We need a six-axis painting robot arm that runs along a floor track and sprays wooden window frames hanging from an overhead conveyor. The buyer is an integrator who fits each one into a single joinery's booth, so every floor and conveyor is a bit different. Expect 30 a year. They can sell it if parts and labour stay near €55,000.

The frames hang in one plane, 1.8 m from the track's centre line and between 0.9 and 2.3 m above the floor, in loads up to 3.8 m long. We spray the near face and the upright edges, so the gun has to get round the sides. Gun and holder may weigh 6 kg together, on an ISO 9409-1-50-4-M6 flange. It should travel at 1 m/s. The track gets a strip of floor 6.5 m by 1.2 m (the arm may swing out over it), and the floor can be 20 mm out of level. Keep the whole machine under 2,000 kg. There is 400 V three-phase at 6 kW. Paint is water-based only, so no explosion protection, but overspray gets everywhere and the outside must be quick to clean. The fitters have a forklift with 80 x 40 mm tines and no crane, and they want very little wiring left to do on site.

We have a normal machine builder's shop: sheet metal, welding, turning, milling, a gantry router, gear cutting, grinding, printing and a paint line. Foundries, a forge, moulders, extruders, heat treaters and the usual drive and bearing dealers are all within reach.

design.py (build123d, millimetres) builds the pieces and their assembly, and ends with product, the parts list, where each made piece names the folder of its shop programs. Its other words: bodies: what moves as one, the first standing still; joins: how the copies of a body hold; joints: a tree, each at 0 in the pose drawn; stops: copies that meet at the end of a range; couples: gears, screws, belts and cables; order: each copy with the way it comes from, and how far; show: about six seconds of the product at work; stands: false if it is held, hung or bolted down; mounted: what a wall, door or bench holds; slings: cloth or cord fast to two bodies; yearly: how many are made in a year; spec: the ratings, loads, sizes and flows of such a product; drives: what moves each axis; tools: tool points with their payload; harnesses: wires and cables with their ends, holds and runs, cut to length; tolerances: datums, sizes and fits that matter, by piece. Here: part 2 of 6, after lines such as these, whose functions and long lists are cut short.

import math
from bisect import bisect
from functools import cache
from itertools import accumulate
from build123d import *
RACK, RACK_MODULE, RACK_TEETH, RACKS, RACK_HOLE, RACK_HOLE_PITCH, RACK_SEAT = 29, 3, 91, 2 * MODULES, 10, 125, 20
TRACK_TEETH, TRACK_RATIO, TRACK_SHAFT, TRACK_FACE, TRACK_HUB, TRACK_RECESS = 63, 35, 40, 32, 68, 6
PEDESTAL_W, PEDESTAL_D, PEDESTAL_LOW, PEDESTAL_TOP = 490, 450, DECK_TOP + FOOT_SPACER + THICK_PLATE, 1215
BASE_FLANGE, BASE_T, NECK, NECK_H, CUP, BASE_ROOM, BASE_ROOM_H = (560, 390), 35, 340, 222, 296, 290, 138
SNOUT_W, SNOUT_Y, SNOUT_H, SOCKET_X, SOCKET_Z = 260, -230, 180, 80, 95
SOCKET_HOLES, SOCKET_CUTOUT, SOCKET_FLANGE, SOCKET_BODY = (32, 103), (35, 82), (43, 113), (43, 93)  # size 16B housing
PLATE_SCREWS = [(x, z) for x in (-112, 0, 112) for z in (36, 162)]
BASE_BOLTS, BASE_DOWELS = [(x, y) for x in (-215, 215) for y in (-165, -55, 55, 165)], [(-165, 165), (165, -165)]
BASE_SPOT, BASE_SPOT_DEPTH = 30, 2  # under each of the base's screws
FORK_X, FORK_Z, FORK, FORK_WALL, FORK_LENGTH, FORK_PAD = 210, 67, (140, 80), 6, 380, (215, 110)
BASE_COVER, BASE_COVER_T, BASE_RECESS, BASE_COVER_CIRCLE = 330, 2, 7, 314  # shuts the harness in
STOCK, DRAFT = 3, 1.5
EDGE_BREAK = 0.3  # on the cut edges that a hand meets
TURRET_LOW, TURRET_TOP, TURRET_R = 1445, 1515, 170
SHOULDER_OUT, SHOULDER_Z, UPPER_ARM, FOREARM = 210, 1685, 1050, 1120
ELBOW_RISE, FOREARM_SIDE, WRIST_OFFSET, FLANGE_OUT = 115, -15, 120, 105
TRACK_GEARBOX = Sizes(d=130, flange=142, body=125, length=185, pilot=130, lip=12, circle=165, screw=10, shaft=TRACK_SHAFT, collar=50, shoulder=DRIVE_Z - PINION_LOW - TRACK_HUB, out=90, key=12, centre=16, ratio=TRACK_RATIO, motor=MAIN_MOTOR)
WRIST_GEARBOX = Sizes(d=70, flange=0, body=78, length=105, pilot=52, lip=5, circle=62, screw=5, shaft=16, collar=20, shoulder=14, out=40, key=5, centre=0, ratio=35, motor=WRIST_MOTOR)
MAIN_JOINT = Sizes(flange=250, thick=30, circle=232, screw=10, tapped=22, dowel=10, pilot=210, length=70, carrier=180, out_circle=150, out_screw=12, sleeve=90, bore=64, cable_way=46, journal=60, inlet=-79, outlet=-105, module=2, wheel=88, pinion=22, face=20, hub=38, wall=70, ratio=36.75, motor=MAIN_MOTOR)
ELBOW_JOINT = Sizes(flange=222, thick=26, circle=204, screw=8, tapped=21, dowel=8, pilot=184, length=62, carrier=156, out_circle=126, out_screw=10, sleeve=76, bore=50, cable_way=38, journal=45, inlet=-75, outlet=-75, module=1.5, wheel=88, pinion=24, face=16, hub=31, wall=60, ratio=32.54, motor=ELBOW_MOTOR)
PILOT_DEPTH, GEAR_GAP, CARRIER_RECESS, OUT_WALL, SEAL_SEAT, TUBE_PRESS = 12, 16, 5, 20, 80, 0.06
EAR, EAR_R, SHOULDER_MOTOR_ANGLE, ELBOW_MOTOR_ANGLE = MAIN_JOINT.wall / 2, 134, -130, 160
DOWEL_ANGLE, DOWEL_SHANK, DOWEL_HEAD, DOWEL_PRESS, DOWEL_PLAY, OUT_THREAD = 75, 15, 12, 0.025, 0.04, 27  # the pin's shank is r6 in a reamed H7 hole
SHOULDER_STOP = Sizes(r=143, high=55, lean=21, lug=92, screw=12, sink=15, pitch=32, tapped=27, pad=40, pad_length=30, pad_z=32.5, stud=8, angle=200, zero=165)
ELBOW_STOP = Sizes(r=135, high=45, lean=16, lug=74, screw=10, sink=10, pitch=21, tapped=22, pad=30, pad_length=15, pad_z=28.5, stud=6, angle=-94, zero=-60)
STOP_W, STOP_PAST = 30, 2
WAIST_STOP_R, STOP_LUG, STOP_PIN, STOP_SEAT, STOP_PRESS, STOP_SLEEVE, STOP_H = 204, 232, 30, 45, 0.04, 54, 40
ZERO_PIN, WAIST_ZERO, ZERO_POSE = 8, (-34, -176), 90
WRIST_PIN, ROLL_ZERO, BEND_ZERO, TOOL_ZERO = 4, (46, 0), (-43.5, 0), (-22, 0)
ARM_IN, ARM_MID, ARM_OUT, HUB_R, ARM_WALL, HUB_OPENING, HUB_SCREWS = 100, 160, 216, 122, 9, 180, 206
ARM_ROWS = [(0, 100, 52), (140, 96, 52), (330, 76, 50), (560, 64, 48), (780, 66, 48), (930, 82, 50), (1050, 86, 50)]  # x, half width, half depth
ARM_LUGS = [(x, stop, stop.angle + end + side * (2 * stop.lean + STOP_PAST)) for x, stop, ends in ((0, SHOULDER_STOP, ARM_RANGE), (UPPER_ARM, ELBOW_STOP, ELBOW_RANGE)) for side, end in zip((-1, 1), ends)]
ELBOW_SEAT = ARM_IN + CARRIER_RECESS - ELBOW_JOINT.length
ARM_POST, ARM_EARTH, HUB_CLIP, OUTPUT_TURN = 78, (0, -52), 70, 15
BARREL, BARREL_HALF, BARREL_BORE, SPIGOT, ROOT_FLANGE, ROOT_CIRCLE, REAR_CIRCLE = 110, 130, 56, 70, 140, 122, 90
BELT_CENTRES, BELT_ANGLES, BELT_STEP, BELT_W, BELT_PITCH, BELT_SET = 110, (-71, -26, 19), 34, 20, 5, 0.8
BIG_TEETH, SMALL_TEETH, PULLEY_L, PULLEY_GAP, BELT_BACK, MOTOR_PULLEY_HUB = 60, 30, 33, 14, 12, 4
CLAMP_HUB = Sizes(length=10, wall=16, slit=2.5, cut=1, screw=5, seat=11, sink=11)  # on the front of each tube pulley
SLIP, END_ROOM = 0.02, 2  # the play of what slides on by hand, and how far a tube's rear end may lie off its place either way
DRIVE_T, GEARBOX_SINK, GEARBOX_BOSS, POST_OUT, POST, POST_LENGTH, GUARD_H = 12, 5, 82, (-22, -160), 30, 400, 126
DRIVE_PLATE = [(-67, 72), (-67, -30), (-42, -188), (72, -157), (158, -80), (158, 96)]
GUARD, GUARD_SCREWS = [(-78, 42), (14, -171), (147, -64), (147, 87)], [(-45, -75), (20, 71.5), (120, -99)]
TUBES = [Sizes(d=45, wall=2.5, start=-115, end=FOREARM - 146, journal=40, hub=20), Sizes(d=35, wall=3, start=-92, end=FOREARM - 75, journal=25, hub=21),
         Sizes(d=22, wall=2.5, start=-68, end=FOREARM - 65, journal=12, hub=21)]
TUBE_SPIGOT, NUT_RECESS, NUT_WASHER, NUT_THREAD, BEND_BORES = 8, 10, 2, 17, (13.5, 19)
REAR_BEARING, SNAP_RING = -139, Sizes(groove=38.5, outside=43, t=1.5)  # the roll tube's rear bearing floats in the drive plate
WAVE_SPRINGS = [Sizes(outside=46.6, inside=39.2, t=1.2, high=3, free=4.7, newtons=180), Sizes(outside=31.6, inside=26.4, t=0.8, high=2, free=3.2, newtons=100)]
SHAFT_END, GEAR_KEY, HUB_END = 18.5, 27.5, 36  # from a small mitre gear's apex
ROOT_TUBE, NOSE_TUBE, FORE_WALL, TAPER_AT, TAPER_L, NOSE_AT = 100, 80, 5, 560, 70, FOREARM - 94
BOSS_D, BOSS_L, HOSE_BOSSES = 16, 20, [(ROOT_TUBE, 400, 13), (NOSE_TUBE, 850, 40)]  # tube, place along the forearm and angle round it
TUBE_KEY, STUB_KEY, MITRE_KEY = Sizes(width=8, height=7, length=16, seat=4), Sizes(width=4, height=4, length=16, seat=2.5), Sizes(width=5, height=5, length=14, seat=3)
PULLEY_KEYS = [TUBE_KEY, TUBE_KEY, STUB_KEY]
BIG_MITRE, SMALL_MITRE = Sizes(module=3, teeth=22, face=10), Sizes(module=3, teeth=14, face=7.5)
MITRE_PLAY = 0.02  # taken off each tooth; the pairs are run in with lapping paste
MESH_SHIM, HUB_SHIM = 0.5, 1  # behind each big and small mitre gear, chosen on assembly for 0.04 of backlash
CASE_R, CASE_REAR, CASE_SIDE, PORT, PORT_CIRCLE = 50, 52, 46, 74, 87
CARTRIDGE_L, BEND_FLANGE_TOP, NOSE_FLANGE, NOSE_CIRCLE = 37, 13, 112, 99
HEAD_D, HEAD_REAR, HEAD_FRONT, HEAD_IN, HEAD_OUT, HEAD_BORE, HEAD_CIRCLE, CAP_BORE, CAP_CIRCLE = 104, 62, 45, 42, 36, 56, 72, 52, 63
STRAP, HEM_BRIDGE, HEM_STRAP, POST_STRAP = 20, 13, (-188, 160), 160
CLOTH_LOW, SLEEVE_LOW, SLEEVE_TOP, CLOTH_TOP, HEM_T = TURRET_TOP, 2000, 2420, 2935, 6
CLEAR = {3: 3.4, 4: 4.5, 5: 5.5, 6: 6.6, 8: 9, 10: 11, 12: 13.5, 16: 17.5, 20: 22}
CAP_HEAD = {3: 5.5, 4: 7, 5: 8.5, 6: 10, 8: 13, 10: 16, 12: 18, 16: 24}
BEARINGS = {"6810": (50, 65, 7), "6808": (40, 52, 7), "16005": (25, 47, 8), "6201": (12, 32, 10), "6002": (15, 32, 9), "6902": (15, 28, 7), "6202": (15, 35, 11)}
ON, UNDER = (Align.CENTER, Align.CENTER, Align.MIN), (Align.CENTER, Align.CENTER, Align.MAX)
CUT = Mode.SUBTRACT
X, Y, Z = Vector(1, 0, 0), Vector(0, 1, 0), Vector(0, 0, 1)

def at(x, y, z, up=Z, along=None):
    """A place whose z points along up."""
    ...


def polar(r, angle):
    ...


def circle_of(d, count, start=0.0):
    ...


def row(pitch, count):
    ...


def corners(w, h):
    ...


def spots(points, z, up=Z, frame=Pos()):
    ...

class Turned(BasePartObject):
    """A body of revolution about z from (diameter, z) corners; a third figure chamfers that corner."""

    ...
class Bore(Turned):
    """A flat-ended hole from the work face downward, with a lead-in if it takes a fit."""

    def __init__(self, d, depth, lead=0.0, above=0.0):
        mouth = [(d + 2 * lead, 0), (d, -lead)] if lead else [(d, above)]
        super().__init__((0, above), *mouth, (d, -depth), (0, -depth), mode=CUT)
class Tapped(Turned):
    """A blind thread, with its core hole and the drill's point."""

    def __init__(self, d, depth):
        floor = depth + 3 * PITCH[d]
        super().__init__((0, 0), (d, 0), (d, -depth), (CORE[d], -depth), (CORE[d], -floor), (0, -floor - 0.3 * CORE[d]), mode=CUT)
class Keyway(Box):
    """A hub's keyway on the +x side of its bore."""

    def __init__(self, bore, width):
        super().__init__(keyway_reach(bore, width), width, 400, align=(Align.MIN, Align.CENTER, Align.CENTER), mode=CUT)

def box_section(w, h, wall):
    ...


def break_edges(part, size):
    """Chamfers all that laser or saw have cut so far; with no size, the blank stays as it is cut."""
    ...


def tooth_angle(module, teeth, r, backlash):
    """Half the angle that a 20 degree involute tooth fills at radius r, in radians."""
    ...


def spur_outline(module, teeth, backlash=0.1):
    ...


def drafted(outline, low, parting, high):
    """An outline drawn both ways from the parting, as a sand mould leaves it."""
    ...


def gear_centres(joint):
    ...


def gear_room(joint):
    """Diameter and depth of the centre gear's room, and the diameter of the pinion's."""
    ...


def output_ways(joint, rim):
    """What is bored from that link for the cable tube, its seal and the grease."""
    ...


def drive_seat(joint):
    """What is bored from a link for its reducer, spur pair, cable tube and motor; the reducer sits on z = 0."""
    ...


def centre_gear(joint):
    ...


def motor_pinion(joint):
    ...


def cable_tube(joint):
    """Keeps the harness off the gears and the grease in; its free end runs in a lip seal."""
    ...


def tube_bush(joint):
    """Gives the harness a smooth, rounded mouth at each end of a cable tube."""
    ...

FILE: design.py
def stop_half(stop):
    """Half a stop block's length along its middle."""
    lean = math.radians(stop.lean)
    return stop.r * math.tan(lean) - stop.pad_length / 2 / math.cos(lean)


def stop_faces(stop):
    """The block's ends are mitred, so that two blocks meet a buffer square."""
    return [at(stop.r, side * stop_half(stop), stop.pad_z, Vector(polar(1, side * (90 + stop.lean))), Z) for side in (-1, 1)]


def stop_screws(stop):
    return [(stop.r, y) for y in row(stop.pitch, 2)]


def stop_block(stop):
    with BuildPart() as block:
        with Locations((stop.r, 0)):
            Box(STOP_W, stop.lug, stop.high, align=ON)
        with Locations(stop_faces(stop)):
            Box(200, 200, STOP_W, align=ON, mode=CUT)
            Tapped(stop.stud, stop.stud + 2)
        with Locations(spots(stop_screws(stop), stop.high)):
            Bore(CAP_HEAD[stop.screw] + 2, stop.sink)
            Bore(CLEAR[stop.screw], stop.high)
    return block.part


def lug_outline(stop, width):
    """A cast lug that reaches out from a hub under a stop block or round a zeroing hole."""
    with BuildSketch() as lug:
        with Locations((stop.r + STOP_W / 2 + 2, 0)):
            RectangleRounded(70, width, 12, align=(Align.MAX, Align.CENTER))
    return lug.sketch


def make_shoulder_stop():
    return stop_block(SHOULDER_STOP)


def make_elbow_stop():
    return stop_block(ELBOW_STOP)


def make_stop_pin():
    """The waist's stop; its head keeps the buffer sleeve on."""
    seat = STOP_PIN + STOP_PRESS
    with BuildPart() as pin:
        Turned((0, -STOP_SEAT), (seat, -STOP_SEAT, 1.5), (seat, STOP_H), (42, STOP_H), (42, STOP_H + 4, 1), (0, STOP_H + 4))
    return pin.part


def make_main_tube_bush():
    return tube_bush(MAIN_JOINT)


def make_elbow_tube_bush():
    return tube_bush(ELBOW_JOINT)


def make_main_centre_gear():
    return centre_gear(MAIN_JOINT)


def make_elbow_centre_gear():
    return centre_gear(ELBOW_JOINT)


def make_main_pinion():
    return motor_pinion(MAIN_JOINT)


def make_elbow_pinion():
    return motor_pinion(ELBOW_JOINT)


def make_main_cable_tube():
    return cable_tube(MAIN_JOINT)


def make_elbow_cable_tube():
    return cable_tube(ELBOW_JOINT)


def make_track_pinion():
    """An end washer and bolt clamp it against the shoulder of the gearbox's shaft."""
    with BuildPart() as pinion:
        extrude(spur_outline(RACK_MODULE, TRACK_TEETH), TRACK_FACE, dir=Z)
        Turned((0, 0), (70, 0), (70, TRACK_HUB, 1), (0, TRACK_HUB))
        with Locations((0, 0, TRACK_HUB)):
            Bore(TRACK_SHAFT, TRACK_HUB, 1)
        with Locations(at(0, 0, 0, -Z)):
            Bore(58, TRACK_RECESS)
        Keyway(TRACK_SHAFT, TRACK_GEARBOX.key)
    return pinion.part


# ---------------------------------------------------------------- base and turret

CARRIER_SEAT = TURRET_LOW - MAIN_JOINT.length - PEDESTAL_TOP
FORK_PADS = corners(2 * FORK_PAD[0], 2 * FORK_PAD[1])
BASE_POST, WINDOW, STOP_BLOCKS = (-92, -50), (206, 88), [(-42, -203), (42, -203)]
BASE_ZERO, BASE_PIN = (-WAIST_ZERO[0], -WAIST_ZERO[1]), polar(MAIN_JOINT.out_circle / 2, -DOWEL_ANGLE)
BASE_OUTPUT, BASE_COVER_SCREWS = at(0, 0, CARRIER_SEAT, -Z), [polar(BASE_COVER_CIRCLE / 2, a) for a in range(-30, 211, 80)]


@cache
def base_outside():
    low = Plane.XY.offset(-STOCK)
    with BuildPart() as base:
        with BuildSketch(low):
            RectangleRounded(*BASE_FLANGE, 25)
        extrude(amount=BASE_T + STOCK, taper=DRAFT)
        with BuildSketch(low):
            Circle(NECK / 2 + 4)
        extrude(amount=NECK_H + STOCK, taper=DRAFT)
        fillet(base.edges().filter_by(GeomType.CIRCLE).filter_by(lambda e: e.radius > 100 and abs(e.arc_center.Z - BASE_T) < 1), 8)
        with BuildSketch(low):
            with Locations((0, SNOUT_Y - STOCK - 2.5)):
                RectangleRounded(SNOUT_W + 6, 180, 8, align=(Align.CENTER, Align.MIN))
        extrude(amount=SNOUT_H + STOCK, taper=1.2)
        with BuildSketch(Plane.XY.offset(SNOUT_H)):  # waist stop blocks
            with Locations([(x, y + 15) for x, y in STOP_BLOCKS]):
                RectangleRounded(54, 80, 6)
        extrude(amount=NECK_H - SNOUT_H, taper=DRAFT)
        with BuildSketch(Plane.XY.offset(BASE_T)):  # rib for the zeroing hole
            with Locations((BASE_ZERO[0], BASE_ZERO[1] + 15)):
                RectangleRounded(30, 46, 8, align=(Align.CENTER, Align.MAX))
        extrude(amount=SNOUT_H - BASE_T, taper=DRAFT)
        with BuildSketch(Plane.XY.offset(BASE_T)):
            with Locations(FORK_PADS):
                RectangleRounded(80, 44, 8)
        extrude(amount=FORK_Z + STOCK - BASE_T, taper=DRAFT)
        floor = CARRIER_SEAT + CARRIER_RECESS
        Turned((0, floor), (CUP - 4, floor, 6), (CUP, NECK_H), (0, NECK_H), mode=CUT)
    return base.part


@cache
def base_room():
    with BuildPart() as core:
        with BuildSketch(Plane.XY.offset(-STOCK)) as room:
            Circle(BASE_ROOM / 2)
            with Locations((0, SNOUT_Y + 18)):
                Rectangle(SNOUT_W - 36, 180, align=(Align.CENTER, Align.MIN))
            fillet(room.vertices().filter_by(lambda v: v.Y < -10), 12)
        extrude(amount=BASE_ROOM_H + STOCK, taper=2)
        with BuildSketch(Plane.XY.offset(-STOCK)):
            Circle(BASE_COVER / 2 + 3)
        extrude(amount=BASE_RECESS + STOCK, taper=2)
        with BuildSketch(Plane(at(0, SNOUT_Y - 10, SOCKET_Z, -Y))):
            RectangleRounded(*WINDOW, 12)
        extrude(amount=-40)
    return core.part


def make_base():
    with BuildPart() as base:
        add(base_outside())
        add(base_room(), mode=CUT)
        Box(700, 700, 10, align=UNDER, mode=CUT)
        with Locations(at(0, SNOUT_Y, SOCKET_Z, -Y)):
            Box(400, 400, 20, align=ON, mode=CUT)
        with Locations(spots(FORK_PADS, FORK_Z)):
            Box(82, 46, 10, align=ON, mode=CUT)
        milled = [base.faces().sort_by(Axis.Z)[0], base.faces().sort_by(Axis.Y)[0], *base.faces().filter_by(Plane.XY).filter_by_position(Axis.Z, FORK_Z - 1, FORK_Z + 1)]
        chamfer(ShapeList(dict.fromkeys(edge for face in milled for edge in face.outer_wire().edges())), EDGE_BREAK)
        with Locations([at(x, SNOUT_Y, z, -Y) for x, z in PLATE_SCREWS]):
            Tapped(6, 12)
        with Locations((0, 0, CARRIER_SEAT + CARRIER_RECESS)):
            Bore(MAIN_JOINT.carrier, CARRIER_RECESS, 0.5)
        add(BASE_OUTPUT * output_ways(MAIN_JOINT, NECK / 2), mode=CUT)
        with Locations(spots(BASE_COVER_SCREWS, BASE_RECESS, -Z)):
            Tapped(6, 12)
        with Locations(spots(circle_of(MAIN_JOINT.out_circle, 12), CARRIER_SEAT - OUT_WALL, -Z)):
            Cylinder(11, 10, align=ON, mode=CUT)
            Bore(CLEAR[MAIN_JOINT.out_screw], OUT_WALL)
        with Locations(at(*BASE_POST, CARRIER_SEAT - OUT_WALL, -Z)):
            Cylinder(11, 10, align=ON, mode=CUT)
            Tapped(8, 12)
        with Locations((*BASE_PIN, CARRIER_SEAT)):
            Bore(MAIN_JOINT.dowel, DOWEL_SHANK)
        with Locations((*BASE_ZERO, SNOUT_H)):
            Bore(ZERO_PIN, 2 * ZERO_PIN)
        with Locations(spots(BASE_BOLTS, BASE_T)):
            Bore(BASE_SPOT, BASE_SPOT_DEPTH, EDGE_BREAK)
            Bore(CLEAR[16], BASE_T)
        with Locations(spots(BASE_DOWELS, BASE_T)):
            Bore(12, BASE_T)
        with Locations(spots(FORK_PADS, FORK_Z)):
            Tapped(12, 24)
    return base.part


def make_base_cover():
    with BuildPart() as cover:
        with BuildSketch() as outline:
            Circle(BASE_COVER / 2)
            with Locations((0, SNOUT_Y + 21)):
                Rectangle(SNOUT_W - 42, 180, align=(Align.CENTER, Align.MIN))
            fillet(outline.vertices().filter_by(lambda v: v.Y < -10), 10)
            with Locations(BASE_COVER_SCREWS):
                Circle(CLEAR[6] / 2, mode=CUT)
        extrude(amount=BASE_COVER_T)
    return cover.part


FORK_SCREWS, FORK_KEY_HOLE = [(FORK_PAD[0] - FORK_X, y) for y in row(2 * FORK_PAD[1], 2)], 22
FORK_PASSES, FORK_PASS = [(x - FORK_X, y) for x, y in BASE_BOLTS if x > 0], CAP_HEAD[16] + 1  # the base's screws and their key pass


def make_fork_pocket():
    with BuildPart() as pocket:
        extrude(Plane.XZ * box_section(*FORK, FORK_WALL), FORK_LENGTH / 2, both=True)
        with Locations((-FORK_X, 0)):
            Cylinder(NECK / 2 + 6, 2 * FORK[1], mode=CUT)
        break_edges(pocket, EDGE_BREAK)
        with Locations(spots(FORK_SCREWS, FORK[1] / 2)):
            Bore(FORK_KEY_HOLE, FORK_WALL, EDGE_BREAK)
            Bore(CLEAR[12], FORK[1])
        with Locations(spots(FORK_PASSES, FORK[1] / 2)):
            Bore(FORK_PASS, FORK[1], EDGE_BREAK)
    return pocket.part


PANEL_POST = (-20, 5)
SOCKET_SCREWS = [(s + x, y) for s in (-SOCKET_X, SOCKET_X) for x, y in corners(*SOCKET_HOLES)]


def make_connector_plate():
    with BuildPart() as plate:
        with BuildSketch():
            with Locations((0, 6)):
                RectangleRounded(SNOUT_W, 154, 5)
            with Locations((-SOCKET_X, 0), (SOCKET_X, 0)):
                RectangleRounded(*SOCKET_CUTOUT, 1.5, mode=CUT)  # size 16B bulkhead housings
            with Locations([(x, z - SOCKET_Z) for x, z in PLATE_SCREWS]):
                Circle(CLEAR[6] / 2, mode=CUT)
        extrude(amount=6)
        with Locations(spots(SOCKET_SCREWS, 6)):
            Bore(4, 6)
        with Locations((*PANEL_POST, 6)):
            Bore(CLEAR[8], 6)
    return plate.part


WAIST_SEAT = Rot(0, 180, 0)
SHOULDER_AXIS = Pos(SHOULDER_OUT, 0, SHOULDER_Z - TURRET_LOW) * Rot(-90, 0, 0)
SHOULDER_SEAT = SHOULDER_AXIS * Pos(0, 0, EAR) * Rot(0, 0, SHOULDER_MOTOR_ANGLE)
WAIST_STOP, TURRET_STOP = at(0, -WAIST_STOP_R, 0, -Z), SHOULDER_AXIS * Pos(0, 0, EAR) * Rot(0, 0, SHOULDER_STOP.angle)
TURRET_H, EAR_FOOT, EAR_STRIP, SKIRT, SEAT_R = TURRET_TOP - TURRET_LOW, 100, 80, 12, 132
HEM_SCREWS, TURRET_POST = [(-45, -135), (-45, 135), (-95, -110), (-95, 110)], (-10, -100)
EAR_POST, HEM_POST, HOSE_HOLE = (0, 90), (-30, 224), (-125, 180)
EAR_RELIEFS = [[(-152, 125), (-152, 55), (-130, 55), (-62, 125)], [(-144, -110), (-110, -150), (-40, -156), (-30, -134), (-95, -122), (-102, -104)]]
TOOLING_HOLES = [(x, side * y) for x, y in ((50, 140), (135, 58), (-125, 78)) for side in (-1, 1)]


@cache
def turret_casting():
    rise, centres = SHOULDER_Z - TURRET_LOW, gear_centres(MAIN_JOINT)
    lobe, reach = polar(centres, SHOULDER_MOTOR_ANGLE), STOP_LUG
    room, depth, pocket = gear_room(MAIN_JOINT)
    roof = 4  # draft of the disc's faces, from the parting through the ear
    with BuildSketch() as ear:
        Circle(EAR_R)
        with Locations(lobe):
            Circle(88)
        Polygon((0, 0), polar(EAR_R - 1, 50), (-48, rise - 45), (46 - SHOULDER_OUT, rise - 45), (46 - SHOULDER_OUT, -40), (lobe[0] - 86, lobe[1] - 12), align=None)
    with BuildPart() as turret:
        with BuildSketch(Plane.XY.offset(-20)) as plan:
            Circle(TURRET_R)
            with Locations((-centres, 0)):
                Circle(92)
            Polygon((-68, -100), (-28, -reach), (28, -reach), (40, -100), align=None)
            fillet(plan.vertices().filter_by(lambda v: abs(v.Y) > 10), 12)
        extrude(amount=TURRET_H + 40)
        with BuildSketch(Plane.YZ):
            Polygon((-reach, -1.5), (0, -1.5 - roof), (reach, -1.5), (reach, TURRET_H + 1.5), (0, TURRET_H + 1.5 + roof), (-reach, TURRET_H + 1.5), align=None)
        extrude(amount=300, both=True, mode=Mode.INTERSECT)
        add(SHOULDER_AXIS * drafted(ear.sketch, -EAR - STOCK, 0, EAR + STOCK))
        with BuildSketch(Plane.XY.offset(-10)):
            Circle(TURRET_R - SKIRT)
            with Locations((-centres, 0)):
                Circle(92 - SKIRT)
                Circle(pocket / 2 + SKIRT, mode=CUT)
            Circle(SEAT_R, mode=CUT)
            Circle(room / 2 - STOCK)
        extrude(amount=10 + depth - STOCK, mode=CUT)
        with BuildSketch(Plane(SHOULDER_AXIS).offset(EAR + STOCK)) as reliefs:
            for outline in EAR_RELIEFS:
                Polygon(*outline, align=None)
            fillet(reliefs.vertices(), 6)
            Circle(room / 2 - STOCK)
        extrude(amount=1 - EAR - STOCK, taper=3, mode=CUT)
    return turret.part


def make_turret():
    with BuildPart() as turret:
        add(turret_casting())
        Box(600, 600, 20, align=UNDER, mode=CUT)
        with Locations(WAIST_SEAT):
            Cylinder(MAIN_JOINT.bore / 2 - 2, 2 * TURRET_H + 20, mode=CUT)
        with BuildSketch(Plane.XY.offset(TURRET_H)):
            Rectangle(600, 600)
            Rectangle(300, 2 * EAR_STRIP, align=(Align.MIN, Align.CENTER), mode=CUT)
        extrude(amount=20, mode=CUT)
        with Locations([(SHOULDER_OUT, side * (EAR + 10), EAR_FOOT) for side in (-1, 1)]):
            Box(400, 20, 400, align=ON, mode=CUT)
        with Locations(WAIST_SEAT, SHOULDER_SEAT):
            add(drive_seat(MAIN_JOINT), mode=CUT)
        with Locations(WAIST_STOP):
            Bore(STOP_PIN, STOP_SEAT + 3, 0.5)
            Bore(14, TURRET_H)  # vent, and a drift drives a bent pin out
        with Locations(spots(stop_screws(SHOULDER_STOP), 0, frame=TURRET_STOP)):
            Tapped(SHOULDER_STOP.screw, SHOULDER_STOP.tapped)
        with Locations(at(*WAIST_ZERO, 0, -Z)):
            Bore(ZERO_PIN, TURRET_H)
        with Locations(SHOULDER_AXIS * Pos(*polar(SHOULDER_STOP.r, SHOULDER_STOP.zero), EAR)):
            Bore(ZERO_PIN, 2 * ZERO_PIN)
        with Locations(spots(HEM_SCREWS, TURRET_H)):
            Tapped(6, 12)
        with Locations((*TURRET_POST, TURRET_H), SHOULDER_AXIS * at(*EAR_POST, -EAR, -Z)):
            Tapped(8, 12)
        with Locations(spots(TOOLING_HOLES, TURRET_H + 10)):
            Bore(8, TURRET_H + 10)
    return turret.part


def hem_blank():
    with BuildPart() as plate:
        with BuildSketch():
            add(Pos(0, 0, -CLOTH_LOW) * Face(cloth_rings(*COVERS["shoulder_hood"], out=-1)[0]))
            with Locations((-10, 0)):
                Rectangle(400, 800, align=(Align.MIN, Align.CENTER), mode=CUT)
            RectangleRounded(358, 140, 5, mode=CUT)  # waist motor
            RectangleRounded(140, 224, 10, mode=CUT)  # cables
            with Locations(HOSE_HOLE):
                Circle(24, mode=CUT)
        extrude(amount=HEM_T, dir=Z)
    return plate.part


def make_hem_plate(edge=EDGE_BREAK):
    with BuildPart() as plate:
        add(hem_blank())
        break_edges(plate, edge)
        with BuildSketch():
            with Locations(HEM_SCREWS):
                Circle(CLEAR[6] / 2)
            with Locations([(HEM_STRAP[0] + x, HEM_STRAP[1]) for x in row(HEM_BRIDGE + 8, 2)]):
                Rectangle(8, STRAP + 2)
            with Locations(WAIST_ZERO):
                Circle(ZERO_PIN)
        extrude(amount=HEM_T, mode=CUT)
        with Locations((*HEM_POST, HEM_T)):
            Bore(6, HEM_T)
    return plate.part


# ---------------------------------------------------------------- upper arm

def arm_section(half, depth, wall):
    w, h = half - wall, depth - wall
    lean = h * math.tan(math.radians(3))
    with BuildSketch() as section:
        Polygon((w, 0), (w - lean, h), (lean - w, h), (-w, 0), (lean - w, -h), (w - lean, -h), align=None)
        fillet(section.vertices().filter_by(lambda v: abs(v.Y) > 1), 28 - wall)
    return section.sketch


def arm_loft(wall, first, last):
    with BuildPart() as body:
        loft([Plane.YZ.offset(x) * arm_section(half, depth, wall) for x, half, depth in smooth_rows(ARM_ROWS, 50, 0, UPPER_ARM) if first <= x <= last])
    return body.part


ARM_HUBS = [(0, MAIN_JOINT), (UPPER_ARM, ELBOW_JOINT)]
ARM_LOW, ARM_HIGH = ARM_IN - ARM_MID, ARM_OUT - ARM_MID
ARM_FLOOR, ARM_GATE = ARM_LOW + CARRIER_RECESS + OUT_WALL, UPPER_ARM + HUB_R - 1
ARM_STOPS = [(stop, Pos(x, 0, ARM_LOW) * Rot(0, 0, angle) * Rot(180, 0, 0)) for x, stop, angle in ARM_LUGS]
ZERO_LUGS, ZERO_LUG = [(x, stop, stop.zero + ZERO_POSE) for x, stop in ((0, SHOULDER_STOP), (UPPER_ARM, ELBOW_STOP))], 28
ARM_ZEROS = [Vector(x, 0) + polar(stop.r, angle) for x, stop, angle in ZERO_LUGS]
ARM_PINS = [Vector(x, 0) + polar(joint.out_circle / 2, OUTPUT_TURN + DOWEL_ANGLE) for x, joint in ARM_HUBS]
ARM_PIN_HOLE = DOWEL_SHANK + 0.5  # blind, so that a pin can't walk into the hub
ARM_SEATS = [((ARM_POST, 0), 8), ((UPPER_ARM - ARM_POST, 0), 8), (ARM_EARTH, 6)]  # two clamp posts and the earth stud


def arm_output(x):
    """The face that lies on a reducer's output."""
    return Pos(x, 0, ARM_LOW + CARRIER_RECESS) * Rot(0, 0, OUTPUT_TURN)


@cache
def arm_outside():
    with BuildSketch() as hub:
        Circle(HUB_R)
    lugs = [Pos(x, 0) * Rot(0, 0, angle) * drafted(lug_outline(stop, stop.lug if places is ARM_LUGS else ZERO_LUG), ARM_LOW - STOCK, 0, 4) for places in (ARM_LUGS, ZERO_LUGS) for x, stop, angle in places]
    with BuildPart() as arm:
        add(arm_loft(0, 0, UPPER_ARM + 1))
        with Locations([(x, 0) for x, _ in ARM_HUBS]):
            add(drafted(hub.sketch, ARM_LOW - STOCK, 0, ARM_HIGH + STOCK))
        add(lugs)
    return arm.part


@cache
def arm_room():
    room = 2 * (HUB_R - 13)
    with BuildPart() as core:
        add(arm_loft(ARM_WALL, 50, UPPER_ARM - 50))
        with Locations(ARM_STOPS[1][1] * Pos(SHOULDER_STOP.r, 0)):  # metal round a stop's screws
            Box(STOP_W + 4, SHOULDER_STOP.pitch + STOP_W, 40, align=UNDER, mode=CUT)
        with Locations([(x, 0) for x, _ in ARM_HUBS]):
            Turned((0, ARM_LOW), (room - 20, ARM_LOW), (room - 20, ARM_HIGH - 25), (room + 4, ARM_HIGH - 25), (room + 60, ARM_HIGH), (0, ARM_HIGH), mode=CUT)
            Turned((0, ARM_FLOOR + 2), (room, ARM_FLOOR + 2, 8), (room, ARM_HIGH - 20, 4), (HUB_OPENING, ARM_HIGH - 20), (HUB_OPENING, ARM_HIGH + STOCK), (0, ARM_HIGH + STOCK))
    return core.part


def make_upper_arm():
    with BuildPart() as arm:
        add(arm_outside())
        add(arm_room(), mode=CUT)
        with Locations((UPPER_ARM / 2, 0, ARM_LOW)):
            Box(2 * UPPER_ARM, 500, ARM_HIGH - ARM_LOW, align=ON, mode=Mode.INTERSECT)
        with Locations((ARM_GATE + 5, 0)):
            Box(10, 50, 200, mode=CUT)
        for (x, joint), pin in zip(ARM_HUBS, ARM_PINS):
            with Locations(at(x, 0, ARM_LOW, -Z)):
                Bore(joint.carrier, CARRIER_RECESS, 0.5)
            add(arm_output(x) * output_ways(joint, HUB_R - 1), mode=CUT)
            with Locations(spots(circle_of(joint.out_circle, 12, OUTPUT_TURN), ARM_FLOOR, frame=Pos(x, 0))):
                Cylinder(joint.out_screw + 1, 5, align=ON, mode=CUT)
                Bore(CLEAR[joint.out_screw], OUT_WALL)
            with Locations(at(pin.X, pin.Y, ARM_LOW + CARRIER_RECESS, -Z)):
                Turned((0, 0), (joint.dowel, 0), (joint.dowel, -ARM_PIN_HOLE), (0, -ARM_PIN_HOLE - 0.3 * joint.dowel), mode=CUT)
            with Locations(spots(circle_of(HUB_SCREWS, 6, 30), ARM_HIGH, frame=Pos(x, 0))):
                Tapped(6, 13)
        for spot, screw in ARM_SEATS:
            with Locations((*spot, ARM_FLOOR)):
                Cylinder(9, 5, align=ON, mode=CUT)
                Tapped(screw, 11)
        for stop, place in ARM_STOPS:
            with Locations(spots(stop_screws(stop), 0, frame=place)):
                Tapped(stop.screw, stop.tapped)
        with Locations([at(p.X, p.Y, ARM_LOW, -Z) for p in ARM_ZEROS]):
            Bore(ZERO_PIN, 70)
    return arm.part


def make_hub_cover():
    with BuildPart() as cover:
        with BuildSketch():
            Circle(HUB_R - 6)
            with Locations(circle_of(HUB_SCREWS, 6, 30)):
                Circle(CLEAR[6] / 2, mode=CUT)
        extrude(amount=6)
        with Locations((HUB_CLIP, -CLIP_OFFSET, 6)):
            Bore(6, 6)
    return cover.part


def make_hub_gasket():
    with BuildPart() as gasket:
        with BuildSketch():
            Circle(HUB_R - 6)
            Circle(HUB_OPENING / 2, mode=CUT)
            with Locations(circle_of(HUB_SCREWS, 6, 30)):
                Circle(CLEAR[6] / 2, mode=CUT)
        extrude(amount=1)
    return gasket.part


# ---------------------------------------------------------------- elbow and wrist drive

ELBOW_DRIVE_SEAT = Pos(0, 0, ELBOW_SEAT) * Rot(0, 0, ELBOW_MOTOR_ANGLE)
BARREL_AXIS = Pos(0, -ELBOW_RISE, FOREARM_SIDE) * Rot(0, 90, 0)
ELBOW_BACK, ELBOW_FLAT, ELBOW_GATE, ELBOW_POST = ELBOW_SEAT - ELBOW_JOINT.wall, -45, 115, (85, 10)
HOUSING_STOP = Pos(0, 0, ELBOW_SEAT) * Rot(0, 0, ELBOW_STOP.angle)


@cache
def elbow_outside():
    end = BARREL_HALF + STOCK
    lugs = [Rot(0, 0, angle) * lug_outline(ELBOW_STOP, width) for angle, width in ((ELBOW_STOP.angle, ELBOW_STOP.lug), (ELBOW_STOP.zero, ZERO_LUG))]
    with BuildSketch() as disc:
        Circle(ELBOW_JOINT.flange / 2 + 6)
        with Locations(polar(gear_centres(ELBOW_JOINT), ELBOW_MOTOR_ANGLE)):
            Circle(70)
        add(lugs)
    with BuildSketch() as ends:
        Rectangle(2 * end + 4, 600)
    with BuildPart() as housing:
        with Locations(BARREL_AXIS):
            Turned((0, -end - 5), (BARREL, -end - 5), (BARREL, end - 55), (ROOT_FLANGE, end - 30), (ROOT_FLANGE, end + 5), (0, end + 5))
        add(drafted(ends.sketch, FOREARM_SIDE - 80, FOREARM_SIDE, ELBOW_SEAT + STOCK), mode=Mode.INTERSECT)
        add(drafted(disc.sketch, ELBOW_BACK - STOCK, FOREARM_SIDE, ELBOW_SEAT + STOCK))
        room, depth, _ = gear_room(ELBOW_JOINT)
        with Locations(ELBOW_DRIVE_SEAT):
            Turned((0, STOCK), (room - 2 * STOCK, STOCK), (room - 2 * STOCK - 4, STOCK - depth, 5), (0, STOCK - depth), mode=CUT)
    return housing.part


def make_elbow_housing():
    with BuildPart() as housing:
        add(elbow_outside())
        with Locations((-80, 0, ELBOW_SEAT)):
            Box(2 * (80 + BARREL_HALF + 10), 400, 20, align=ON, mode=CUT)
        with Locations((0, ELBOW_FLAT, ELBOW_BACK)):
            Box(400, 200, 10, align=(Align.CENTER, Align.MIN, Align.MAX), mode=CUT)
        with Locations((0, ELBOW_GATE + 5)):
            Box(80, 10, 200, mode=CUT)
        with Locations(ELBOW_DRIVE_SEAT):
            add(drive_seat(ELBOW_JOINT), mode=CUT)
        with Locations(BARREL_AXIS):
            Cylinder(BARREL_BORE / 2, 3 * BARREL_HALF, mode=CUT)
        for side, face, screws in ((1, ROOT_FLANGE, ROOT_SCREWS), (-1, BARREL, circle_of(REAR_CIRCLE, 4, 45))):
            with Locations(BARREL_AXIS * at(0, 0, side * BARREL_HALF, side * Z)):
                Cylinder(face / 2 + 2, 10, align=ON, mode=CUT)
                Bore(SPIGOT, 6, 0.5)
            with Locations(spots(screws, side * BARREL_HALF, side * Z, BARREL_AXIS)):
                Tapped(8, 23)
        with Locations(spots(stop_screws(ELBOW_STOP), 0, frame=HOUSING_STOP)):
            Tapped(ELBOW_STOP.screw, ELBOW_STOP.tapped)
        with Locations((*polar(ELBOW_STOP.r, ELBOW_STOP.zero), ELBOW_SEAT)):
            Bore(ZERO_PIN, 2 * ZERO_PIN)
        with Locations(at(*ELBOW_POST, ELBOW_BACK, -Z)):
            Tapped(8, 14)
    return housing.part


ROOT_SCREWS = [polar(ROOT_CIRCLE / 2, a) for a in range(-135, 136, 45)]
GEARBOX_SPOTS = [polar(BELT_CENTRES, a) for a in BELT_ANGLES]


def drive_outline(rim):
    """The outline round the tube pulleys and the three gearboxes, rim wider than the belts need."""
    with BuildSketch() as outline:
        Polygon(*GUARD, align=None)
        chamfer(outline.vertices().sort_by_distance((*GUARD[2], 0))[1:], 22)
        if rim:
            offset(amount=rim, kind=Kind.INTERSECTION)
    return outline.sketch


def make_wrist_drive_plate():
    with BuildPart() as plate:
        with BuildSketch() as outline:
            Polygon(*DRIVE_PLATE, align=None)
            fillet(outline.vertices(), 22)
        extrude(amount=DRIVE_T, dir=-Z)
        with BuildSketch():
            SlotCenterPoint((Vector(GEARBOX_SPOTS[1]) + Vector(GEARBOX_SPOTS[2])) / 2, GEARBOX_SPOTS[2], GEARBOX_BOSS)
        extrude(amount=DRIVE_T + BELT_STEP, dir=-Z)
        with Locations(GEARBOX_SPOTS[2]):
            Cylinder(GEARBOX_BOSS / 2 - 0.5, DRIVE_T + 2 * BELT_STEP, align=UNDER)
        Turned((0, 0), (SPIGOT - 0.04, 0), (SPIGOT - 0.04, 4, 0.5), (0, 4))
        with Locations(at(0, 0, -DRIVE_T, -Z), at(0, 0, 4)):
            Bore(BEARINGS["6808"][1] + SLIP, DRIVE_T, 1)
        with Locations(spots([*circle_of(REAR_CIRCLE, 4, 45)], -DRIVE_T, -Z)):
            Bore(CLEAR[8], DRIVE_T)
            Bore(15, 7)
        with Locations(POST_OUT):
            Bore(CLEAR[12], DRIVE_T)
        with Locations(GUARD_SCREWS):
            Bore(5, DRIVE_T)
        for level, spot in enumerate(GEARBOX_SPOTS):
            with Locations(spot):
                Bore(WRIST_GEARBOX.d + 3, GEARBOX_SINK + level * BELT_STEP)
            with BuildSketch():  # the gearbox's pilot slides in a slot to tension its belt
                with Locations(spot):
                    SlotCenterToCenter(2 * BELT_SET, WRIST_GEARBOX.pilot + 0.2, rotation=BELT_ANGLES[level])
            extrude(amount=80, dir=-Z, mode=CUT)
            with Locations(spots(circle_of(WRIST_GEARBOX.circle, 4, 45 + BELT_ANGLES[level]), 0, frame=Pos(*spot))):
                Bore(WRIST_GEARBOX.screw + 2 * BELT_SET, 80)
    return plate.part


def make_belt_guard():
    with BuildPart() as guard:
        extrude(drive_outline(3), GUARD_H - DRIVE_T, dir=-Z)
        chamfer(guard.edges().group_by(Axis.Z)[0], 2)
        with BuildSketch():
            with Locations(GUARD_SCREWS):
                Circle(9)
            for spot in GUARD_SCREWS:
                inward = Vector(spot) + (Vector(55, -25) - Vector(spot)).normalized() * 15
                SlotCenterPoint(inward, spot, 18)
        extrude(amount=5, dir=-Z)
        extrude(drive_outline(0), GUARD_H - DRIVE_T - 3, dir=-Z, mode=CUT)
        with Locations(GUARD_SCREWS):
            Bore(6, 5)
    return guard.part


POST_CLIP = at(-POST / 2, 0, -282, -X, Y)


def make_hose_post():
    with BuildPart() as post:
        Box(POST, POST, POST_LENGTH, align=UNDER)
        chamfer(post.edges().group_by(Axis.Z)[0], EDGE_BREAK)
        Tapped(12, 24)
        with Locations(POST_CLIP):
            Tapped(6, 12)
    return post.part


def pulley_r(teeth):
    return teeth * BELT_PITCH / math.pi / 2 - 0.6

def pulley_outline(teeth):
    """AT5 teeth."""
    r = pulley_r(teeth)
    return [polar(r - deep, 360 * k / teeth + math.degrees(aside / r)) for k in range(teeth) for aside, deep in ((-1.85, 0), (-1.35, 1.1), (1.35, 1.1), (1.85, 0))]


PULLEY_SEATS = [(BEARINGS[size][1] + SLIP, BEARINGS[size][2] + spring.high) for size, spring in zip(("16005", "6201"), WAVE_SPRINGS)] + [(26, NUT_RECESS)]


def clamp_seat(level):
    """Where the head of a pulley's clamp screw bears."""
    return at(-(TUBES[level].journal + CLAMP_HUB.wall) / 2, CLAMP_HUB.seat, -CLAMP_HUB.length / 2, Y)


def tube_pulley(level):
    """Slides on cold over its key; the slit hub then clamps it wherever it stands, and takes the play out of the key."""
    bore, hub = TUBES[level].journal, CLAMP_HUB
    outside = bore + 2 * hub.wall
    with BuildPart() as pulley:
        with BuildSketch(Plane.XY.offset(-PULLEY_L)):
            Polygon(*pulley_outline(BIG_TEETH), align=None)
        extrude(amount=PULLEY_L - hub.length - hub.cut)
        Turned((0, 0), (outside, 0, 0.5), (outside, -PULLEY_L), (0, -PULLEY_L))
        Bore(bore, PULLEY_L, 0.5)
        with Locations(at(0, 0, -PULLEY_L, -Z)):
            Bore(*PULLEY_SEATS[level], 0.5)
        Keyway(bore, PULLEY_KEYS[level].width)
        with Locations((0, 0, -hub.length)):
            Box(outside, 2 * outside, hub.cut, align=(Align.MAX, Align.CENTER, Align.MAX), mode=CUT)
            Box(outside, hub.slit, hub.length, align=(Align.MAX, Align.CENTER, Align.MIN), mode=CUT)
        with Locations(clamp_seat(level)):
            Cylinder(hub.sink / 2, outside, align=ON, mode=CUT)
            Bore(CLEAR[hub.screw], hub.seat)
            Bore(hub.screw, outside)
    return pulley.part


def make_roll_pulley():
    return tube_pulley(0)


def make_bend_pulley():
    return tube_pulley(1)


def make_tool_pulley():
    return tube_pulley(2)


def pulley_face(level):
    return -BARREL_HALF - PULLEY_GAP - level * BELT_STEP


STUB_ENDS = [pulley_face(level) - tube.hub for level, tube in enumerate(TUBES)]
STUB_KEYS = [pulley_face(level) - key.length / 2 - END_ROOM for level, key in enumerate(PULLEY_KEYS)]
STUB_SHOULDERS = [REAR_BEARING + BEARINGS["6808"][2], pulley_face(1) + 12, pulley_face(1) + 12]
STUB_BODIES, STUB_COLLAR = (43, 27, 16), 12
TUBE_BORES = [tube.d - 2 * tube.wall - 0.2 for tube in TUBES]
BEND_BORE_STEP = pulley_face(1) + 7


def key_place(d, z, key):
    return Pos(d / 2 - key.seat, 0, z)


@cache
def parallel_key(key):
    with BuildPart() as bar:
        with BuildSketch(Plane(at(0, 0, 0, X, Z))):
            SlotOverall(key.length, key.width)
        extrude(amount=key.height)
    return bar.part


def key_seat(d, z, key=MITRE_KEY):
    return key_place(d, z, key) * parallel_key(key)


def tube_stub(level, *inside, seat=()):
    """A tube's rear end: the journal with its key seat, a body, and the spigot; inside runs from the spigot back to the journal's end."""
    tube, spigot, shoulder, body = TUBES[level], TUBE_BORES[level], STUB_SHOULDERS[level], STUB_BODIES[level]
    with BuildPart() as stub:
        Turned((tube.journal - SLIP, STUB_ENDS[level], 0.8), *(seat or [(tube.journal - SLIP, shoulder)]), (body, shoulder), (body, tube.start - STUB_COLLAR), (tube.d, tube.start - STUB_COLLAR, 0.5), (tube.d, tube.start),
               (spigot, tube.start), (spigot, tube.start + TUBE_SPIGOT, 0.5), *inside)
        add(key_seat(tube.journal, STUB_KEYS[level], PULLEY_KEYS[level]), mode=CUT)
    return stub.part


def make_roll_stub():
    """The rear bearing is pressed on between the shoulder and a snap ring."""
    d, groove = TUBES[0].journal, REAR_BEARING - SNAP_RING.t
    seat = [(d - SLIP, groove), (SNAP_RING.groove, groove), (SNAP_RING.groove, REAR_BEARING), (d, REAR_BEARING), (d, STUB_SHOULDERS[0])]
    return tube_stub(0, (28, TUBES[0].start + TUBE_SPIGOT, 2), (28, STUB_ENDS[0], 0.5), seat=seat)


def make_bend_stub():
    small, big = BEND_BORES
    return tube_stub(1, (big, TUBES[1].start + TUBE_SPIGOT), (big, BEND_BORE_STEP), (small, BEND_BORE_STEP - 0.3 * (big - small)), (small, STUB_ENDS[1]))


def make_tool_stub():
    """Its lock nut draws the loose bend and tool pulleys in against their wave springs; it is set by the gaps between the pulleys, not by torque."""
    end = STUB_ENDS[2] - NUT_THREAD
    return tube_stub(2, (0, TUBES[2].start + TUBE_SPIGOT), (0, end), (8, end, 0.8), (8, STUB_ENDS[2] - 2), (6, STUB_ENDS[2] - 2), (6, STUB_ENDS[2]))


def make_gear_stub():
    """The tool shaft's front end, from its mitre gear's apex."""
    seam, shoulder = FOREARM - TUBES[2].end, HUB_END + BEARINGS["6002"][2]
    with BuildPart() as stub:
        Turned((0, SHAFT_END), (15, SHAFT_END, 0.8), (15, shoulder), (19, shoulder), (19, shoulder + 3), (TUBES[2].d, shoulder + 3, 0.5), (TUBES[2].d, seam),
               (TUBE_BORES[2], seam), (TUBE_BORES[2], seam + TUBE_SPIGOT, 0.5), (0, seam + TUBE_SPIGOT))
        add(key_seat(15, GEAR_KEY), mode=CUT)
        with Locations(at(0, 0, SHAFT_END, -Z)):
            Tapped(6, 13)
    return stub.part


def drive_tube(tube):
    return plain_tube(tube.d, tube.wall, tube.end - tube.start)


def make_roll_tube():
    return drive_tube(TUBES[0])


def make_bend_tube():
    return drive_tube(TUBES[1])


def make_tool_shaft():
    return drive_tube(TUBES[2])


# ---------------------------------------------------------------- forearm

ROOT_T, ROOT_NECK, NOSE_T, NOSE_SEAT = 14, 34, 12, 26  # both flanges have necks, which keep the seams away from their fits
BOSS_SEATS = [Rot(0, 0, angle) * at(tube / 2 + BOSS_L, 0, z, X, Z) for tube, z, angle in HOSE_BOSSES]


def make_root_flange():
    inner = ROOT_TUBE - 2 * FORE_WALL - 0.4
    with BuildPart() as flange:
        Turned((60, -5), (SPIGOT - 0.04, -5, 0.5), (SPIGOT - 0.04, 0), (ROOT_FLANGE, 0, 0.5), (ROOT_FLANGE, ROOT_T, 1), (ROOT_TUBE, ROOT_T, 2), (ROOT_TUBE, ROOT_NECK),
               (inner, ROOT_NECK), (inner, ROOT_NECK + 10, 1), (80, ROOT_NECK + 10), (80, ROOT_T + 10), (60, ROOT_T))
        with Locations(spots(ROOT_SCREWS, ROOT_T)):
            Bore(CLEAR[8], ROOT_T)
    return flange.part


def plain_tube(d, wall, length):
    with BuildPart() as tube:
        Turned((d - 2 * wall, 0), (d, 0), (d, length), (d - 2 * wall, length))
    return tube.part


def make_root_tube():
    return plain_tube(ROOT_TUBE, FORE_WALL, TAPER_AT - BARREL_HALF - ROOT_NECK)


def make_nose_tube():
    return plain_tube(NOSE_TUBE, FORE_WALL, NOSE_AT - 34 - TAPER_AT - TAPER_L)


def make_forearm_taper():
    big, small = ROOT_TUBE - 2 * FORE_WALL - 0.4, NOSE_TUBE - 2 * FORE_WALL - 0.4
    with BuildPart() as taper:
        Turned((80, -10), (big, -10, 1), (big, 0), (ROOT_TUBE, 0), (ROOT_TUBE, 12), (NOSE_TUBE, TAPER_L), (small, TAPER_L), (small, TAPER_L + 10, 1), (60, TAPER_L + 10), (60, TAPER_L), (80, 12))
    return taper.part


def make_hose_boss():
    """Carries a hose clip outside the sleeve."""
    with BuildPart() as boss:
        Cylinder(BOSS_D / 2, BOSS_L, align=UNDER)
        Tapped(6, 10)
    return boss.part


def make_nose_flange():
    inner = NOSE_TUBE - 2 * FORE_WALL - 0.4
    with BuildPart() as flange:
        Turned((60, -44), (inner, -44, 1), (inner, -34), (86, -34, 2), (86, -NOSE_T), (NOSE_FLANGE, -NOSE_T, 1), (NOSE_FLANGE, 0, 0.5), (PORT, 0, 0.5), (PORT, -NOSE_SEAT), (60, -NOSE_SEAT))
        with Locations(circle_of(NOSE_CIRCLE, 6, 30)):
            Bore(CLEAR[6], NOSE_T)
        with Locations(ROLL_ZERO):
            Bore(WRIST_PIN, NOSE_T)
    return flange.part


# ---------------------------------------------------------------- wrist

def cartridge(flange, top, circle, hole, zero):
    """Carries two thin bearings and a lip seal."""
    _, seat, width = BEARINGS["6810"]
    with BuildPart() as housing:
        Turned((seat, 0, 0.5), (PORT - 0.04, 0, 0.5), (PORT - 0.04, 6), (flange, 6, 0.5), (flange, top, 1), (76, top), (76, CARTRIDGE_L, 1),
               (68, CARTRIDGE_L, 0.5), (68, 29), (seat, 29), (seat, 21), (60, 21), (60, width), (seat, width))
        with Locations(spots(circle_of(circle, 6, 30), top)):
            Bore(hole, top - 6)
        with Locations((*zero, top)):
            Bore(WRIST_PIN, top - 6)
    return housing.part


def make_roll_cartridge():
    return cartridge(NOSE_FLANGE, 16, NOSE_CIRCLE, 6, ROLL_ZERO)


def make_bend_cartridge():
    return cartridge(2 * CASE_R, BEND_FLANGE_TOP, PORT_CIRCLE, CLEAR[5], BEND_ZERO)


NECK_THREAD = (-116, -102)
NECK_BORE = BEARINGS["6808"][1] + SLIP  # the bend gear's bearing is pressed onto the gear at the bench and slides in here; the bend wave spring holds it on the shoulder
NECK_SEAT, NECK_TRACK = (50, -99, -72), (55, -72, -60)  # diameter, from and to, under the bearings and under the seal


def make_wrist_neck():
    tube, spigot, seam = TUBES[0].d, TUBE_BORES[0], TUBES[0].end - FOREARM
    (seat, rear, step), (track, _, front) = NECK_SEAT, NECK_TRACK
    with BuildPart() as neck:
        Turned((37, seam - TUBE_SPIGOT), (spigot, seam - TUBE_SPIGOT, 0.5), (spigot, seam), (tube, seam), (tube, NECK_THREAD[0]),
               (50, NECK_THREAD[0], 1), (50, NECK_THREAD[1]), (47.5, NECK_THREAD[1]), (47.5, rear), (seat, rear), (seat, step), (track, step, 0.5), (track, front),
               (2 * CASE_R, -60, 1), (2 * CASE_R, -CASE_REAR, 0.5), (PORT - 0.04, -CASE_REAR), (PORT - 0.04, -40, 0.5), (NECK_BORE, -40, 0.5), (NECK_BORE, -47), (48, -47), (48, -52), (40, -60), (40, seam + 10), (37, seam + 5))
        with Locations(spots(circle_of(PORT_CIRCLE, 4, 45), -CASE_REAR)):
            Bore(CLEAR[6], 8)
        with Locations((*ROLL_ZERO, -CASE_REAR)):
            Bore(WRIST_PIN, 8)
    return neck.part


def make_wrist_case():
    with BuildPart() as case:
        with BuildSketch(Plane.XY.offset(-CASE_R)):
            Circle(CASE_R)
            Rectangle(CASE_REAR, 2 * CASE_R, align=(Align.MAX, Align.CENTER))
        extrude(amount=CASE_R + CASE_SIDE)
        chamfer(case.edges().group_by(Axis.Z)[0].filter_by(lambda e: e.center().X > 1 - CASE_REAR), 6)
        with Locations((0, 0, CASE_SIDE)):
            Bore(PORT, CASE_SIDE + 16, 0.5)
            with Locations(circle_of(PORT_CIRCLE, 6, 30)):
                Tapped(5, 10)
        with Locations(at(-CASE_REAR, 0, 0, -X)):
            Bore(PORT, CASE_REAR + 10, 0.5)
            with Locations(circle_of(PORT_CIRCLE, 4, 45)):
                Tapped(6, 14)
    return case.part


def cone_point(gear, height, share=1.0):
    """(diameter, z) of a point on a mitre gear's back cone, height above the pitch cone; share scales it toward the apex."""
    r, lift = gear.module * gear.teeth / 2, height / math.sqrt(2)
    return 2 * (r + lift) * share, (r - lift) * share


def toe_share(gear):
    return 1 - gear.face / (gear.module * gear.teeth / math.sqrt(2))


def mitre_gap(gear):
    """Root, pitch and tip points of a tooth gap's flank on the back cone: (half width, height)."""
    teeth = gear.teeth * math.sqrt(2)
    back = gear.module * teeth / 2
    turn = lambda r: math.pi / teeth - tooth_angle(gear.module, teeth, r, MITRE_PLAY)
    return [(r * math.sin(turn(r)), r * math.cos(turn(r)) - back) for r in (back - 1.3 * gear.module, back, back + 1.25 * gear.module)]


def mitre_gear(gear, bore, *hub):
    """A straight mitre gear with its apex at the origin; hub runs from the back face round to the bore."""
    toe, root, r = toe_share(gear), -1.5 * gear.module, gear.module * gear.teeth / 2
    front = cone_point(gear, gear.module, toe)
    with BuildPart() as gap:
        for share in (toe - 0.25, 1.05):
            with BuildSketch(Plane((r * share, 0, r * share), x_dir=-Y, z_dir=(1, 0, 1))):
                right = [(w * share, h * share) for w, h in mitre_gap(gear)]
                left = [(-w, h) for w, h in right]
                with BuildLine():
                    ThreePointArc(*right)
                    Line(right[2], left[2])
                    ThreePointArc(*left)
                    Line(left[0], right[0])
                make_face()
        loft(ruled=True)
    dish = cone_point(gear, root, toe)
    with BuildPart() as wheel:
        Turned((bore, dish[1]), dish, front, cone_point(gear, gear.module), cone_point(gear, root), *hub)
        with PolarLocations(0, gear.teeth):
            add(gap.part, mode=CUT)
    return wheel.part


BIG_BACK, SMALL_BACK = (cone_point(g, -1.5 * g.module)[1] for g in (BIG_MITRE, SMALL_MITRE))
SMALL_DISH = SMALL_BACK * toe_share(SMALL_MITRE)
SPINDLE_END, SPINDLE_CIRCLE = WRIST_OFFSET - HEAD_IN + 4, 39


def make_bend_drive_gear():
    """Its soft shank is welded to the bend tube."""
    tube, spigot, seam, back = TUBES[1].d, TUBE_BORES[1], FOREARM - TUBES[1].end, 40 - MESH_SHIM
    with BuildPart() as gear:
        add(mitre_gear(BIG_MITRE, 32, (45, BIG_BACK), (45, back), (40, back), (40, 50, 1), (tube, 50), (tube, seam), (spigot, seam), (spigot, seam + TUBE_SPIGOT, 0.5), (25, seam + TUBE_SPIGOT), (25, 45, 1.5), (32, 45)))
    return gear.part


def make_drive_gear_shim():
    return ring(45, 40.2, MESH_SHIM)


def make_spindle_gear_shim():
    return ring(55, 50.2, MESH_SHIM)


def make_bend_spindle_gear():
    with BuildPart() as gear:
        add(mitre_gear(BIG_MITRE, 28, (55, BIG_BACK), (55, 40 - MESH_SHIM), (50, 40 - MESH_SHIM), (50, SPINDLE_END, 0.5), (28, SPINDLE_END, 0.5), (28, CROSS_SPAN[1]), (24, CROSS_SPAN[1]), (24, CROSS_SPAN[0]), (28, CROSS_SPAN[0])))
        with Locations(spots(circle_of(SPINDLE_CIRCLE, 6), SPINDLE_END)):
            Tapped(5, 11)
    return gear.part


def make_small_mitre_gear():
    with BuildPart() as gear:
        add(mitre_gear(SMALL_MITRE, 15, (26, SMALL_BACK), (26, HUB_END - HUB_SHIM, 0.5), (15, HUB_END - HUB_SHIM, 0.3)))
        Keyway(15, MITRE_KEY.width)
    return gear.part


CROSS_KEYS = [GEAR_KEY, WRIST_OFFSET - GEAR_KEY]


def make_cross_shaft():
    with BuildPart() as shaft:
        Turned((0, SHAFT_END), (15, SHAFT_END, 0.5), (15, WRIST_OFFSET - SHAFT_END, 0.5), (0, WRIST_OFFSET - SHAFT_END))
        add([key_seat(15, z) for z in CROSS_KEYS], mode=CUT)
        with Locations(at(0, 0, SHAFT_END, -Z), at(0, 0, WRIST_OFFSET - SHAFT_END)):
            Tapped(6, 13)
    return shaft.part


def bearing_spacer(length):
    """Between two inner rings, so that the end screw's pull doesn't pass through the balls."""
    with BuildPart() as spacer:
        Turned((15.1, 0, 0.3), (19, 0), (19, length), (15.1, length, 0.3))
    return spacer.part


CROSS_SPAN, TOOL_SPAN = (43, SPINDLE_END - 7), (47, 73)


def make_cross_spacer():
    return bearing_spacer(CROSS_SPAN[1] - CROSS_SPAN[0])


def make_tool_spacer():
    return bearing_spacer(TOOL_SPAN[1] - TOOL_SPAN[0])


def make_seal_sleeve():
    """Lapped to length on assembly, it sets the preload of the bend bearings."""
    with BuildPart() as sleeve:
        Turned((50.04, 0, 0.3), (55, 0, 0.5), (55, 10, 0.5), (50.04, 10, 0.3))
    return sleeve.part


def head_blank():
    with BuildPart() as blank:
        with BuildSketch(Plane.XZ) as outline:
            Polygon((0, -HEAD_REAR), (HEAD_D / 2, -HEAD_REAR), (HEAD_D / 2, 22), (44, HEAD_FRONT), (0, HEAD_FRONT), align=None)
            fillet(outline.vertices().sort_by_distance((HEAD_D / 2, -HEAD_REAR))[0], 36)
        revolve(axis=Axis.Z)
        with Locations((0, 0, HEAD_FRONT)):
            Bore(HEAD_BORE, HEAD_FRONT - 10, 0.5)
    return blank.part


def make_wrist_head():
    with BuildPart() as head:
        add(head_blank())
        with Locations(spots(circle_of(HEAD_CIRCLE, 4, 45), HEAD_FRONT)):
            Tapped(5, 11)
        with Locations(at(HEAD_IN, 0, 0, X, Z)):
            Box(200, 200, 20, align=ON, mode=CUT)
            Bore(50.04, 4, 0.5)
            Bore(27, 20)
            with Locations(circle_of(SPINDLE_CIRCLE, 6)):
                Bore(CLEAR[5], 20)
            with Locations(BEND_ZERO):
                Bore(WRIST_PIN, 24)
        with Locations(at(-HEAD_OUT, 0, 0, -X, Z)):
            Box(200, 200, 20, align=ON, mode=CUT)
            Bore(CAP_BORE, HEAD_OUT + HEAD_IN - 11, 0.5)
            with Locations(circle_of(CAP_CIRCLE, 3, 60)):
                Tapped(4, 9)
            with Locations(BEND_ZERO):
                Bore(2 * WRIST_PIN, HEAD_OUT + HEAD_IN - 24)
    return head.part


def make_head_cap():
    with BuildPart() as cap:
        Turned((0, -4), (CAP_BORE - 0.1, -4, 0.5), (CAP_BORE - 0.1, 0), (72, 0), (72, 5, 1), (0, 5))
        with Locations(spots(circle_of(CAP_CIRCLE, 3, 60), 5)):
            Bore(CLEAR[4], 5)
    return cap.part


def make_head_nose():
    seat = BEARINGS["6202"][1]
    with BuildPart() as nose:
        Turned((seat, 36, 0.5), (HEAD_BORE - 0.04, 36, 0.5), (HEAD_BORE - 0.04, HEAD_FRONT), (88, HEAD_FRONT), (83, 53), (61, 53), (54, 92, 1), (seat, 92, 0.5), (seat, TOOL_SPAN[1]), (29, TOOL_SPAN[1]), (29, TOOL_SPAN[0]), (seat, TOOL_SPAN[0]))
        with Locations(spots(circle_of(HEAD_CIRCLE, 4, 45), 53)):
            Bore(CLEAR[5], 8)
        with Locations((*TOOL_ZERO, 92)):
            Bore(WRIST_PIN, 2 * WRIST_PIN)
    return nose.part
